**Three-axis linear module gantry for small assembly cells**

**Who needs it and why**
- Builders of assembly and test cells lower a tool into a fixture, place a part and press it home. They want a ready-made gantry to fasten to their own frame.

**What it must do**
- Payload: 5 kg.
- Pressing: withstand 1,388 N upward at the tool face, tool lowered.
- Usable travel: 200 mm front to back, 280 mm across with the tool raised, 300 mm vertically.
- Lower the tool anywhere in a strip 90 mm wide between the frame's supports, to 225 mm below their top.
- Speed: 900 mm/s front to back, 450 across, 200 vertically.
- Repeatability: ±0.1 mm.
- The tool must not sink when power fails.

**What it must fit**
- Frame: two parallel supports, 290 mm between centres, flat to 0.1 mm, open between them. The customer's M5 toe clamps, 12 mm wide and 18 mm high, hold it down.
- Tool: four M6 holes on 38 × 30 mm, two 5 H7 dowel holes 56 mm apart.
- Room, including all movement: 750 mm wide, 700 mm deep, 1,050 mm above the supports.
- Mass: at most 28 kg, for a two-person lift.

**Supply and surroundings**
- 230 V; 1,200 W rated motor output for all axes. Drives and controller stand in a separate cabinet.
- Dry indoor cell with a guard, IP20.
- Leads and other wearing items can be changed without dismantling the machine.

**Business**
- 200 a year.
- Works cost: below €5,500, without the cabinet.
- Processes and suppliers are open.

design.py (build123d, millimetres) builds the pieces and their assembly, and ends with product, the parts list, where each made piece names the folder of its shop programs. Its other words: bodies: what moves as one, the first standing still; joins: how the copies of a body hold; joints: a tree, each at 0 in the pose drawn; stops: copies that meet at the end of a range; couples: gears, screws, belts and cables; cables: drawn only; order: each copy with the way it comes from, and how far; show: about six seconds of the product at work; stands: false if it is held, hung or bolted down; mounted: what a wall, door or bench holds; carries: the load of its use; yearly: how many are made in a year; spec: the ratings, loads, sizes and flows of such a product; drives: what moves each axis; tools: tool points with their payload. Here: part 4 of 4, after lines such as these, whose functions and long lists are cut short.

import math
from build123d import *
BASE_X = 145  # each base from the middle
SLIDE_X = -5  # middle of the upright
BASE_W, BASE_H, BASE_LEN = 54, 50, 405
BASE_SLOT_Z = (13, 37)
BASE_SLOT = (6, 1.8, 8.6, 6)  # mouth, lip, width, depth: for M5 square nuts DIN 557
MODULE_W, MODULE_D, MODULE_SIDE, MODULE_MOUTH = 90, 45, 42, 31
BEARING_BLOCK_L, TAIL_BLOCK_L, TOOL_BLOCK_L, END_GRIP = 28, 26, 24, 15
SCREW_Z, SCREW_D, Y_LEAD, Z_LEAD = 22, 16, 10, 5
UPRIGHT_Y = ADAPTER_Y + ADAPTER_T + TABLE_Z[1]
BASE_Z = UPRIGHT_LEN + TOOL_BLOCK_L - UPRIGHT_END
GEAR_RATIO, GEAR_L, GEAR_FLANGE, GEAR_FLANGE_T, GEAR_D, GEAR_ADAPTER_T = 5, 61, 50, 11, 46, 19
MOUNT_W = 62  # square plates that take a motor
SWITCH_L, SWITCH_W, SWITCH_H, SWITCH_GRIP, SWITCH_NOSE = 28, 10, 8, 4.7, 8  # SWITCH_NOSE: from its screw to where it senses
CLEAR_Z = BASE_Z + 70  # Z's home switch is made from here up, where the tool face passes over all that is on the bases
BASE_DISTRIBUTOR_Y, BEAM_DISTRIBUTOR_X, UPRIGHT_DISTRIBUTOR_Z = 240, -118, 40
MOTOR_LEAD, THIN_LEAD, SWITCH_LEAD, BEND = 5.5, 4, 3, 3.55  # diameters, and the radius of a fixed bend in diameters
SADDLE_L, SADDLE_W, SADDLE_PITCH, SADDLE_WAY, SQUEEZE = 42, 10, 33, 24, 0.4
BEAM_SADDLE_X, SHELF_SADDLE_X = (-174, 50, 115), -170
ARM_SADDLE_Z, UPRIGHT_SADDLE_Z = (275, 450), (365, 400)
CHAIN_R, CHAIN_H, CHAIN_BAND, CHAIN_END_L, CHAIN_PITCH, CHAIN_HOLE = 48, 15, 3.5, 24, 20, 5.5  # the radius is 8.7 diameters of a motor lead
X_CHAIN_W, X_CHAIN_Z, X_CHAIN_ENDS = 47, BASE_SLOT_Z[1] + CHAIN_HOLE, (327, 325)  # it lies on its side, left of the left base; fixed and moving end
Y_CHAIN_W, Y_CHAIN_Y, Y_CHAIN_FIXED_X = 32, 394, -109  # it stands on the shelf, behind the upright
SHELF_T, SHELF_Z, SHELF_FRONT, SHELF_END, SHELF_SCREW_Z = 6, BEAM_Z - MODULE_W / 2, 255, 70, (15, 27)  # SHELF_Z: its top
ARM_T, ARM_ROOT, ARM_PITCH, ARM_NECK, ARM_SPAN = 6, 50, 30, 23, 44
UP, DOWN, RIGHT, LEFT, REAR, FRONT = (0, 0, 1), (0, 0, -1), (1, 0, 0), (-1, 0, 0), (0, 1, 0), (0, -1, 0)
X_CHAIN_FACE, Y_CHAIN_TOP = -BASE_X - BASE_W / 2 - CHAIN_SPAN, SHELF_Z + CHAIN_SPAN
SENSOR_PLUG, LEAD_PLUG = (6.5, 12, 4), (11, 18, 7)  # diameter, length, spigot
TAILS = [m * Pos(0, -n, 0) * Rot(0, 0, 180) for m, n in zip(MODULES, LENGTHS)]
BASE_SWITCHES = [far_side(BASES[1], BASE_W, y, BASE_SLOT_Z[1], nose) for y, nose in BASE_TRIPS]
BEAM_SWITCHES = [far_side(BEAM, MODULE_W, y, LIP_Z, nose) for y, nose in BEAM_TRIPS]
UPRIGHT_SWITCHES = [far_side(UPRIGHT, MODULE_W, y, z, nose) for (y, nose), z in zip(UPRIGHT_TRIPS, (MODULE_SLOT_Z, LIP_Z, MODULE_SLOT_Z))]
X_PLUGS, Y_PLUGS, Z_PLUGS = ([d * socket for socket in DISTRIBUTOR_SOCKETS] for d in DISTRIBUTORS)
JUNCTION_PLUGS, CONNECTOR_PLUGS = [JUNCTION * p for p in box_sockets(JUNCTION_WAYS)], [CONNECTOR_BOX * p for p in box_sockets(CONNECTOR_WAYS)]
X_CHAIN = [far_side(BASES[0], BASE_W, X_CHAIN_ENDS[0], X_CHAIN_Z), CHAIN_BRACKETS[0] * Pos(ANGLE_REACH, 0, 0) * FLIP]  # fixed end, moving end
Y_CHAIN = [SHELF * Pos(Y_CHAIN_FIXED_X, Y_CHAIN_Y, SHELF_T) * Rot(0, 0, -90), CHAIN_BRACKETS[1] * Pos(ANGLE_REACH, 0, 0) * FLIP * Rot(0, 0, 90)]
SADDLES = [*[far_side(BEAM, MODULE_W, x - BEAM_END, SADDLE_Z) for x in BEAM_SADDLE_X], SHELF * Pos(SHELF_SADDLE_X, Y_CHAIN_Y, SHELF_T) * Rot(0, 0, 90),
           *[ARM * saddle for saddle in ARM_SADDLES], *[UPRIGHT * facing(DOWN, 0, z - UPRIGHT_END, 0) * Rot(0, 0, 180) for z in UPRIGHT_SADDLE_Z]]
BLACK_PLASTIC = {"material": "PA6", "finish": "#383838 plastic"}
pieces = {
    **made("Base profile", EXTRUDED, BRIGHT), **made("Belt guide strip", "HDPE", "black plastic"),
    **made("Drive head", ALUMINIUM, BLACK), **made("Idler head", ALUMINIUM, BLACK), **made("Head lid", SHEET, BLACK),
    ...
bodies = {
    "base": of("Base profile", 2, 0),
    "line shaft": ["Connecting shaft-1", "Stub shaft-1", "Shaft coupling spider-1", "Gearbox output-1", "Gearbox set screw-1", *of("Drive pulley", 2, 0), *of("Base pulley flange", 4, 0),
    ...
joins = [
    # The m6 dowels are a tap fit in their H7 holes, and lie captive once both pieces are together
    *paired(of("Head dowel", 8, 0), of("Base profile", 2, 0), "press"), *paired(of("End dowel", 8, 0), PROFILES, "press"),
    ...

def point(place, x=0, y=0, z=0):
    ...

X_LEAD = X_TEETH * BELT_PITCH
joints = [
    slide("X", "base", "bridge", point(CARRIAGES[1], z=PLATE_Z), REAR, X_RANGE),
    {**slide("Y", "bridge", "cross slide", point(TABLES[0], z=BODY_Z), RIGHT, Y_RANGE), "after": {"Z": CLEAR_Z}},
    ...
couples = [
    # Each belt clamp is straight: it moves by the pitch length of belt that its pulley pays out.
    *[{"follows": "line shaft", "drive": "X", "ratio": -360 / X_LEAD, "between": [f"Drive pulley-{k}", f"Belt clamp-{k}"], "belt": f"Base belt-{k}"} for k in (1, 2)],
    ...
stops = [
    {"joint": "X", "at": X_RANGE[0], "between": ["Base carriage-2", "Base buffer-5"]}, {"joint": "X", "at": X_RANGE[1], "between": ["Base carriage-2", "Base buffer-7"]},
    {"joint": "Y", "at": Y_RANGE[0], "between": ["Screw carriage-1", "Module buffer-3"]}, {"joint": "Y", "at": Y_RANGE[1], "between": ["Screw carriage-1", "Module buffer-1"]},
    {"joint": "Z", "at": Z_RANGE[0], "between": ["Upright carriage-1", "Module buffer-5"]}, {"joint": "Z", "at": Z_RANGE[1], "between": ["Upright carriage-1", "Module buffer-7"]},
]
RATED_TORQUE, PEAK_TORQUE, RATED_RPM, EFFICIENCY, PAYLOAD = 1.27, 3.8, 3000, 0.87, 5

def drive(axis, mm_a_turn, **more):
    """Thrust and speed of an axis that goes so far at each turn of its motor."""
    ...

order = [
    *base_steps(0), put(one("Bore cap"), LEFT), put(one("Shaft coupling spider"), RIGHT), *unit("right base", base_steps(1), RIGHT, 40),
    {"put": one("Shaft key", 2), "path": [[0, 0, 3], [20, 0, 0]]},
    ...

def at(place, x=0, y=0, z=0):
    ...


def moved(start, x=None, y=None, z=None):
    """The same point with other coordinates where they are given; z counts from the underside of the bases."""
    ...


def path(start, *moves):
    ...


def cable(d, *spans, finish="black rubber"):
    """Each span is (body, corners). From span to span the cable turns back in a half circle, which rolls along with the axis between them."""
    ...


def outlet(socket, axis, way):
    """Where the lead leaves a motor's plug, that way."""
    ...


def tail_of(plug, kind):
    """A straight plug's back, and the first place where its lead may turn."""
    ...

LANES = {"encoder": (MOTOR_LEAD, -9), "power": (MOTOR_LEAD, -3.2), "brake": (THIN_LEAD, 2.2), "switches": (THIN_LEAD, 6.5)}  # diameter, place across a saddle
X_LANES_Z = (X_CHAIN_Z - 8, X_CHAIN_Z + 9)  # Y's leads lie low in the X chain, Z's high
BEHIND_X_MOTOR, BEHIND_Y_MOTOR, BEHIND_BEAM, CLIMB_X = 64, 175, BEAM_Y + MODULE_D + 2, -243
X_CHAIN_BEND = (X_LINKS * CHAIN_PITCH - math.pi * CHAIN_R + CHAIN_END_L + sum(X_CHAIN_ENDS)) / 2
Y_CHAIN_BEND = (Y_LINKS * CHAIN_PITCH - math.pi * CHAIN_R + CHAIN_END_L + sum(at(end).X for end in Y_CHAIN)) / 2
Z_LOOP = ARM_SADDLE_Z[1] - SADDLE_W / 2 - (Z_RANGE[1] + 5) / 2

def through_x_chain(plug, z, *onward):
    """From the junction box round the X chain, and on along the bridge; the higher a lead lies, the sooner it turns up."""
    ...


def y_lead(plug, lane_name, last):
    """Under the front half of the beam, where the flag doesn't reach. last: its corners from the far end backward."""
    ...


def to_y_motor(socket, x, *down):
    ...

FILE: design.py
def z_lead(plug, lane_name, last):
    """Over the shelf, round the Y chain, up the arm, down in a loop and up the upright's back. last: its moves from there."""
    d, lane = LANES[lane_name]
    fixed, moving = (moved(at(end, z=CHAIN_H / 2), y=Y_CHAIN_Y + lane) for end in Y_CHAIN)
    rising, falling, back = (at(SADDLES[k], lane, 0, d / 2) for k in (4, 6, 7))
    shelf = [{"x": CLIMB_X - lane, "z": SHELF_Z + d / 2}, {"y": fixed.Y}, {"x": SHELF_SADDLE_X + SADDLE_W},
             {"x": fixed.X - CHAIN_END_L, "z": SHELF_Z + CHAIN_H / 2}, {"x": Y_CHAIN_BEND}]
    turn = BEND * MOTOR_LEAD + 0.5
    arm = [{"x": moving.X - CHAIN_END_L / 2 - turn}, {"z": Y_CHAIN_TOP - CHAIN_H / 2 + 2 * turn}, {"x": rising.X},
           {"z": ARM_SADDLE_Z[1] + SADDLE_W / 2 + ARM_SPAN / 2 - lane}, {"y": falling.Y}, {"z": Z_LOOP}]
    return cable(d, *through_x_chain(plug, X_LANES_Z[1] + lane, *shelf), ("cross slide", path(moved(moving, x=Y_CHAIN_BEND), *arm)), ("upright", path(moved(back, z=Z_LOOP), *last)))


def round_z_motor(socket, front, z):
    """Winds round the coupling housing's neck at that height, and runs up the motor's front, so far left of its middle, to its plug."""
    end, back = outlet(socket, 2, DOWN), at(SADDLES[7], LANES[socket][1])
    face, top = UPRIGHT_Y - SCREW_Z - MOUNT_W / 2 - 3.5, end.Z - BASE_Z
    left = SLIDE_X - MODULE_W / 2 + 6
    return [{"z": z - (back.X - left)}, {"x": left, "y": UPRIGHT_Y + 7, "z": z}, {"y": UPRIGHT_Y - MODULE_D}, {"x": SLIDE_X - front, "y": face, "z": z + 12},
            {"z": top - 28}, {"x": end.X, "y": end.Y, "z": top - 7}, {"z": top}]


def down_the_upright():
    """The switches' lead turns over between the two saddles, and runs down the left side to its distributor."""
    side = SLIDE_X - MODULE_W / 2
    end, turn = tail_of(Z_PLUGS[0], SENSOR_PLUG)
    return [{"z": sum(UPRIGHT_SADDLE_Z) / 2 + 3}, {"x": side - 6, "y": UPRIGHT_Y + 4}, {"z": UPRIGHT_SADDLE_Z[0] - 15}, {"x": side - THIN_LEAD / 2, "y": UPRIGHT_Y - PASS_Z, "z": Z_LOOP},
            {"z": UPRIGHT_DISTRIBUTOR_Z + 50}, {"x": turn.X, "y": turn.Y, "z": turn.Z - BASE_Z}, {"z": end.Z - BASE_Z}]


def x_lead(plug, socket, *behind_motor):
    """Down behind the motor, and along the right base at its upper slot."""
    end, turn = tail_of(plug, LEAD_PLUG)
    corners = path(outlet(socket, 0, (-1, 1, 0)), *behind_motor, {"y": turn.Y - 30})
    return cable(MOTOR_LEAD, ("base", [*corners, turn, end]))


def switch_lead(body, switch, plug, *via):
    return cable(SWITCH_LEAD, (body, [at(switch, 0, -SWITCH_L / 2, SWITCH_H / 2), at(switch, 0, -SWITCH_L / 2 - 4, SWITCH_H / 2), *via, *tail_of(plug, SENSOR_PLUG)[::-1]]))


def beside(place, across_it, *along):
    """Points of a switch's lead that lies on a module's side."""
    return [at(place, across_it, y, SWITCH_LEAD / 2) for y in along]


def chain_links(ends, bodies, width, reach):
    """The four edges of a chain's links; reach: from each end to the bend."""
    def edge(x, z):
        fixed, moving = ([at(end, side, y, z) for y in (CHAIN_END_L / 2, far)] for end, side, far in zip(ends, (x, -x), reach))
        return cable(CHAIN_BAND, (bodies[0], fixed), (bodies[1], moving[::-1]), finish=BLACK_PLASTIC["finish"])
    return [edge(k * (width - CHAIN_BAND) / 2, z) for k in (-1, 1) for z in (CHAIN_BAND / 2, CHAIN_H - CHAIN_BAND / 2)]


BASE_SIDE, PASS_Z, SWITCH_LANE = BASE_X + BASE_W / 2, 14, LANES["switches"][1]

cables = [
    x_lead(CONNECTOR_PLUGS[0], "power", {"x": 284, "y": BEHIND_X_MOTOR}, {"z": 18.5}, {"x": 250}, {"x": 205, "z": BASE_SLOT_Z[1]}, {"x": BASE_SIDE - BASE_SLOT[3] / 2}),
    x_lead(CONNECTOR_PLUGS[1], "encoder", {"x": 304, "y": BEHIND_X_MOTOR + 6}, {"z": 18.5}, {"x": 250}, {"x": 205, "z": BASE_SLOT_Z[1] + 4}, {"x": BASE_SIDE + MOTOR_LEAD / 2}),
    y_lead(JUNCTION_PLUGS[0], "encoder", to_y_motor("encoder", 200, {"z": 125})), y_lead(JUNCTION_PLUGS[1], "power", to_y_motor("power", 215)),
    y_lead(JUNCTION_PLUGS[2], "brake", [*tail_of(Y_PLUGS[3], SENSOR_PLUG), at(SADDLES[0], LANES["brake"][1], SADDLE_W, THIN_LEAD / 2)]),
    *[z_lead(plug, socket, round_z_motor(socket, front, z)) for plug, (socket, front, z) in zip(JUNCTION_PLUGS[3:], (("encoder", 13, 464), ("power", 6, 456), ("brake", 0, 449)))],
    z_lead(JUNCTION_PLUGS[6], "switches", down_the_upright()),
    switch_lead("base", BASE_SWITCHES[0], X_PLUGS[2]), switch_lead("base", BASE_SWITCHES[1], X_PLUGS[0]),
    switch_lead("base", BASE_SWITCHES[2], X_PLUGS[1], *beside(BASE_SWITCHES[1], -7, 18, -18)),
    switch_lead("bridge", BEAM_SWITCHES[0], Y_PLUGS[2], *beside(SADDLES[0], SWITCH_LANE, -8, 8)), switch_lead("bridge", BEAM_SWITCHES[1], Y_PLUGS[0]),
    switch_lead("bridge", BEAM_SWITCHES[2], Y_PLUGS[1], *beside(SADDLES[2], SWITCH_LANE, 15), *beside(SADDLES[1], SWITCH_LANE, -118)),
    switch_lead("upright", UPRIGHT_SWITCHES[0], Z_PLUGS[1]), switch_lead("upright", UPRIGHT_SWITCHES[1], Z_PLUGS[2]), switch_lead("upright", UPRIGHT_SWITCHES[2], Z_PLUGS[3]),
    *chain_links(X_CHAIN, ("base", "bridge"), X_CHAIN_W, [X_CHAIN_BEND - y for y in X_CHAIN_ENDS]),
    *chain_links(Y_CHAIN, ("bridge", "cross slide"), Y_CHAIN_W, [Y_CHAIN_BEND - at(end).X for end in Y_CHAIN]),
]

product = {
    "name": "Three-axis linear module gantry robot",
    "yearly": 200,
    "pieces": pieces, "bodies": bodies, "joins": joins, "joints": joints, "couples": couples, "stops": stops, "cables": cables, "order": order,
    "drives": [drive("X", X_LEAD / GEAR_RATIO), drive("Y", Y_LEAD), drive("Z", Z_LEAD, brake=True)],
    "tools": [{"on": "Tool block-1", "at": point(TAILS[1], 0, TOOL_BLOCK_L, SCREW_Z), "payload_kg": PAYLOAD}],
    "show": [{"move": {"Z": CLEAR_Z + 6}, "seconds": 1.1}, {"move": {"X": -90, "Y": -140}, "seconds": 0.9}, {"move": {"X": 120, "Y": 150}, "seconds": 1.3},
             {"move": {"Y": 45}, "seconds": 0.4}, {"move": {"Z": 10}, "seconds": 0.9}, {"move": {"Z": 120}, "seconds": 0.5},
             {"move": {"X": 0, "Y": 0}, "seconds": 0.6}, {"move": {"Z": 0}, "seconds": 0.5}],
    "carries": [{"on": ["Tool block-1"], "newtons": round(9.81 * PAYLOAD)}],
    # The user's toe clamps, 12 wide and 18 high, go in the lower T-slots, which are free on both sides of each base. The right base is clamped first, and the left
    # as the bridge is run along it. The frame has a guard: belts and line shaft run open.
    "stands": False, "mounted": ["Base profile-1", "Base profile-2"],
    "spec": {"grams": 24000, "volts": 230, "watts": 1200, "ip": 20,
             "loads": [{"on": "Tool block-1", "newtons": drive("Z", Z_LEAD)["rated"], "way": UP}]},
}
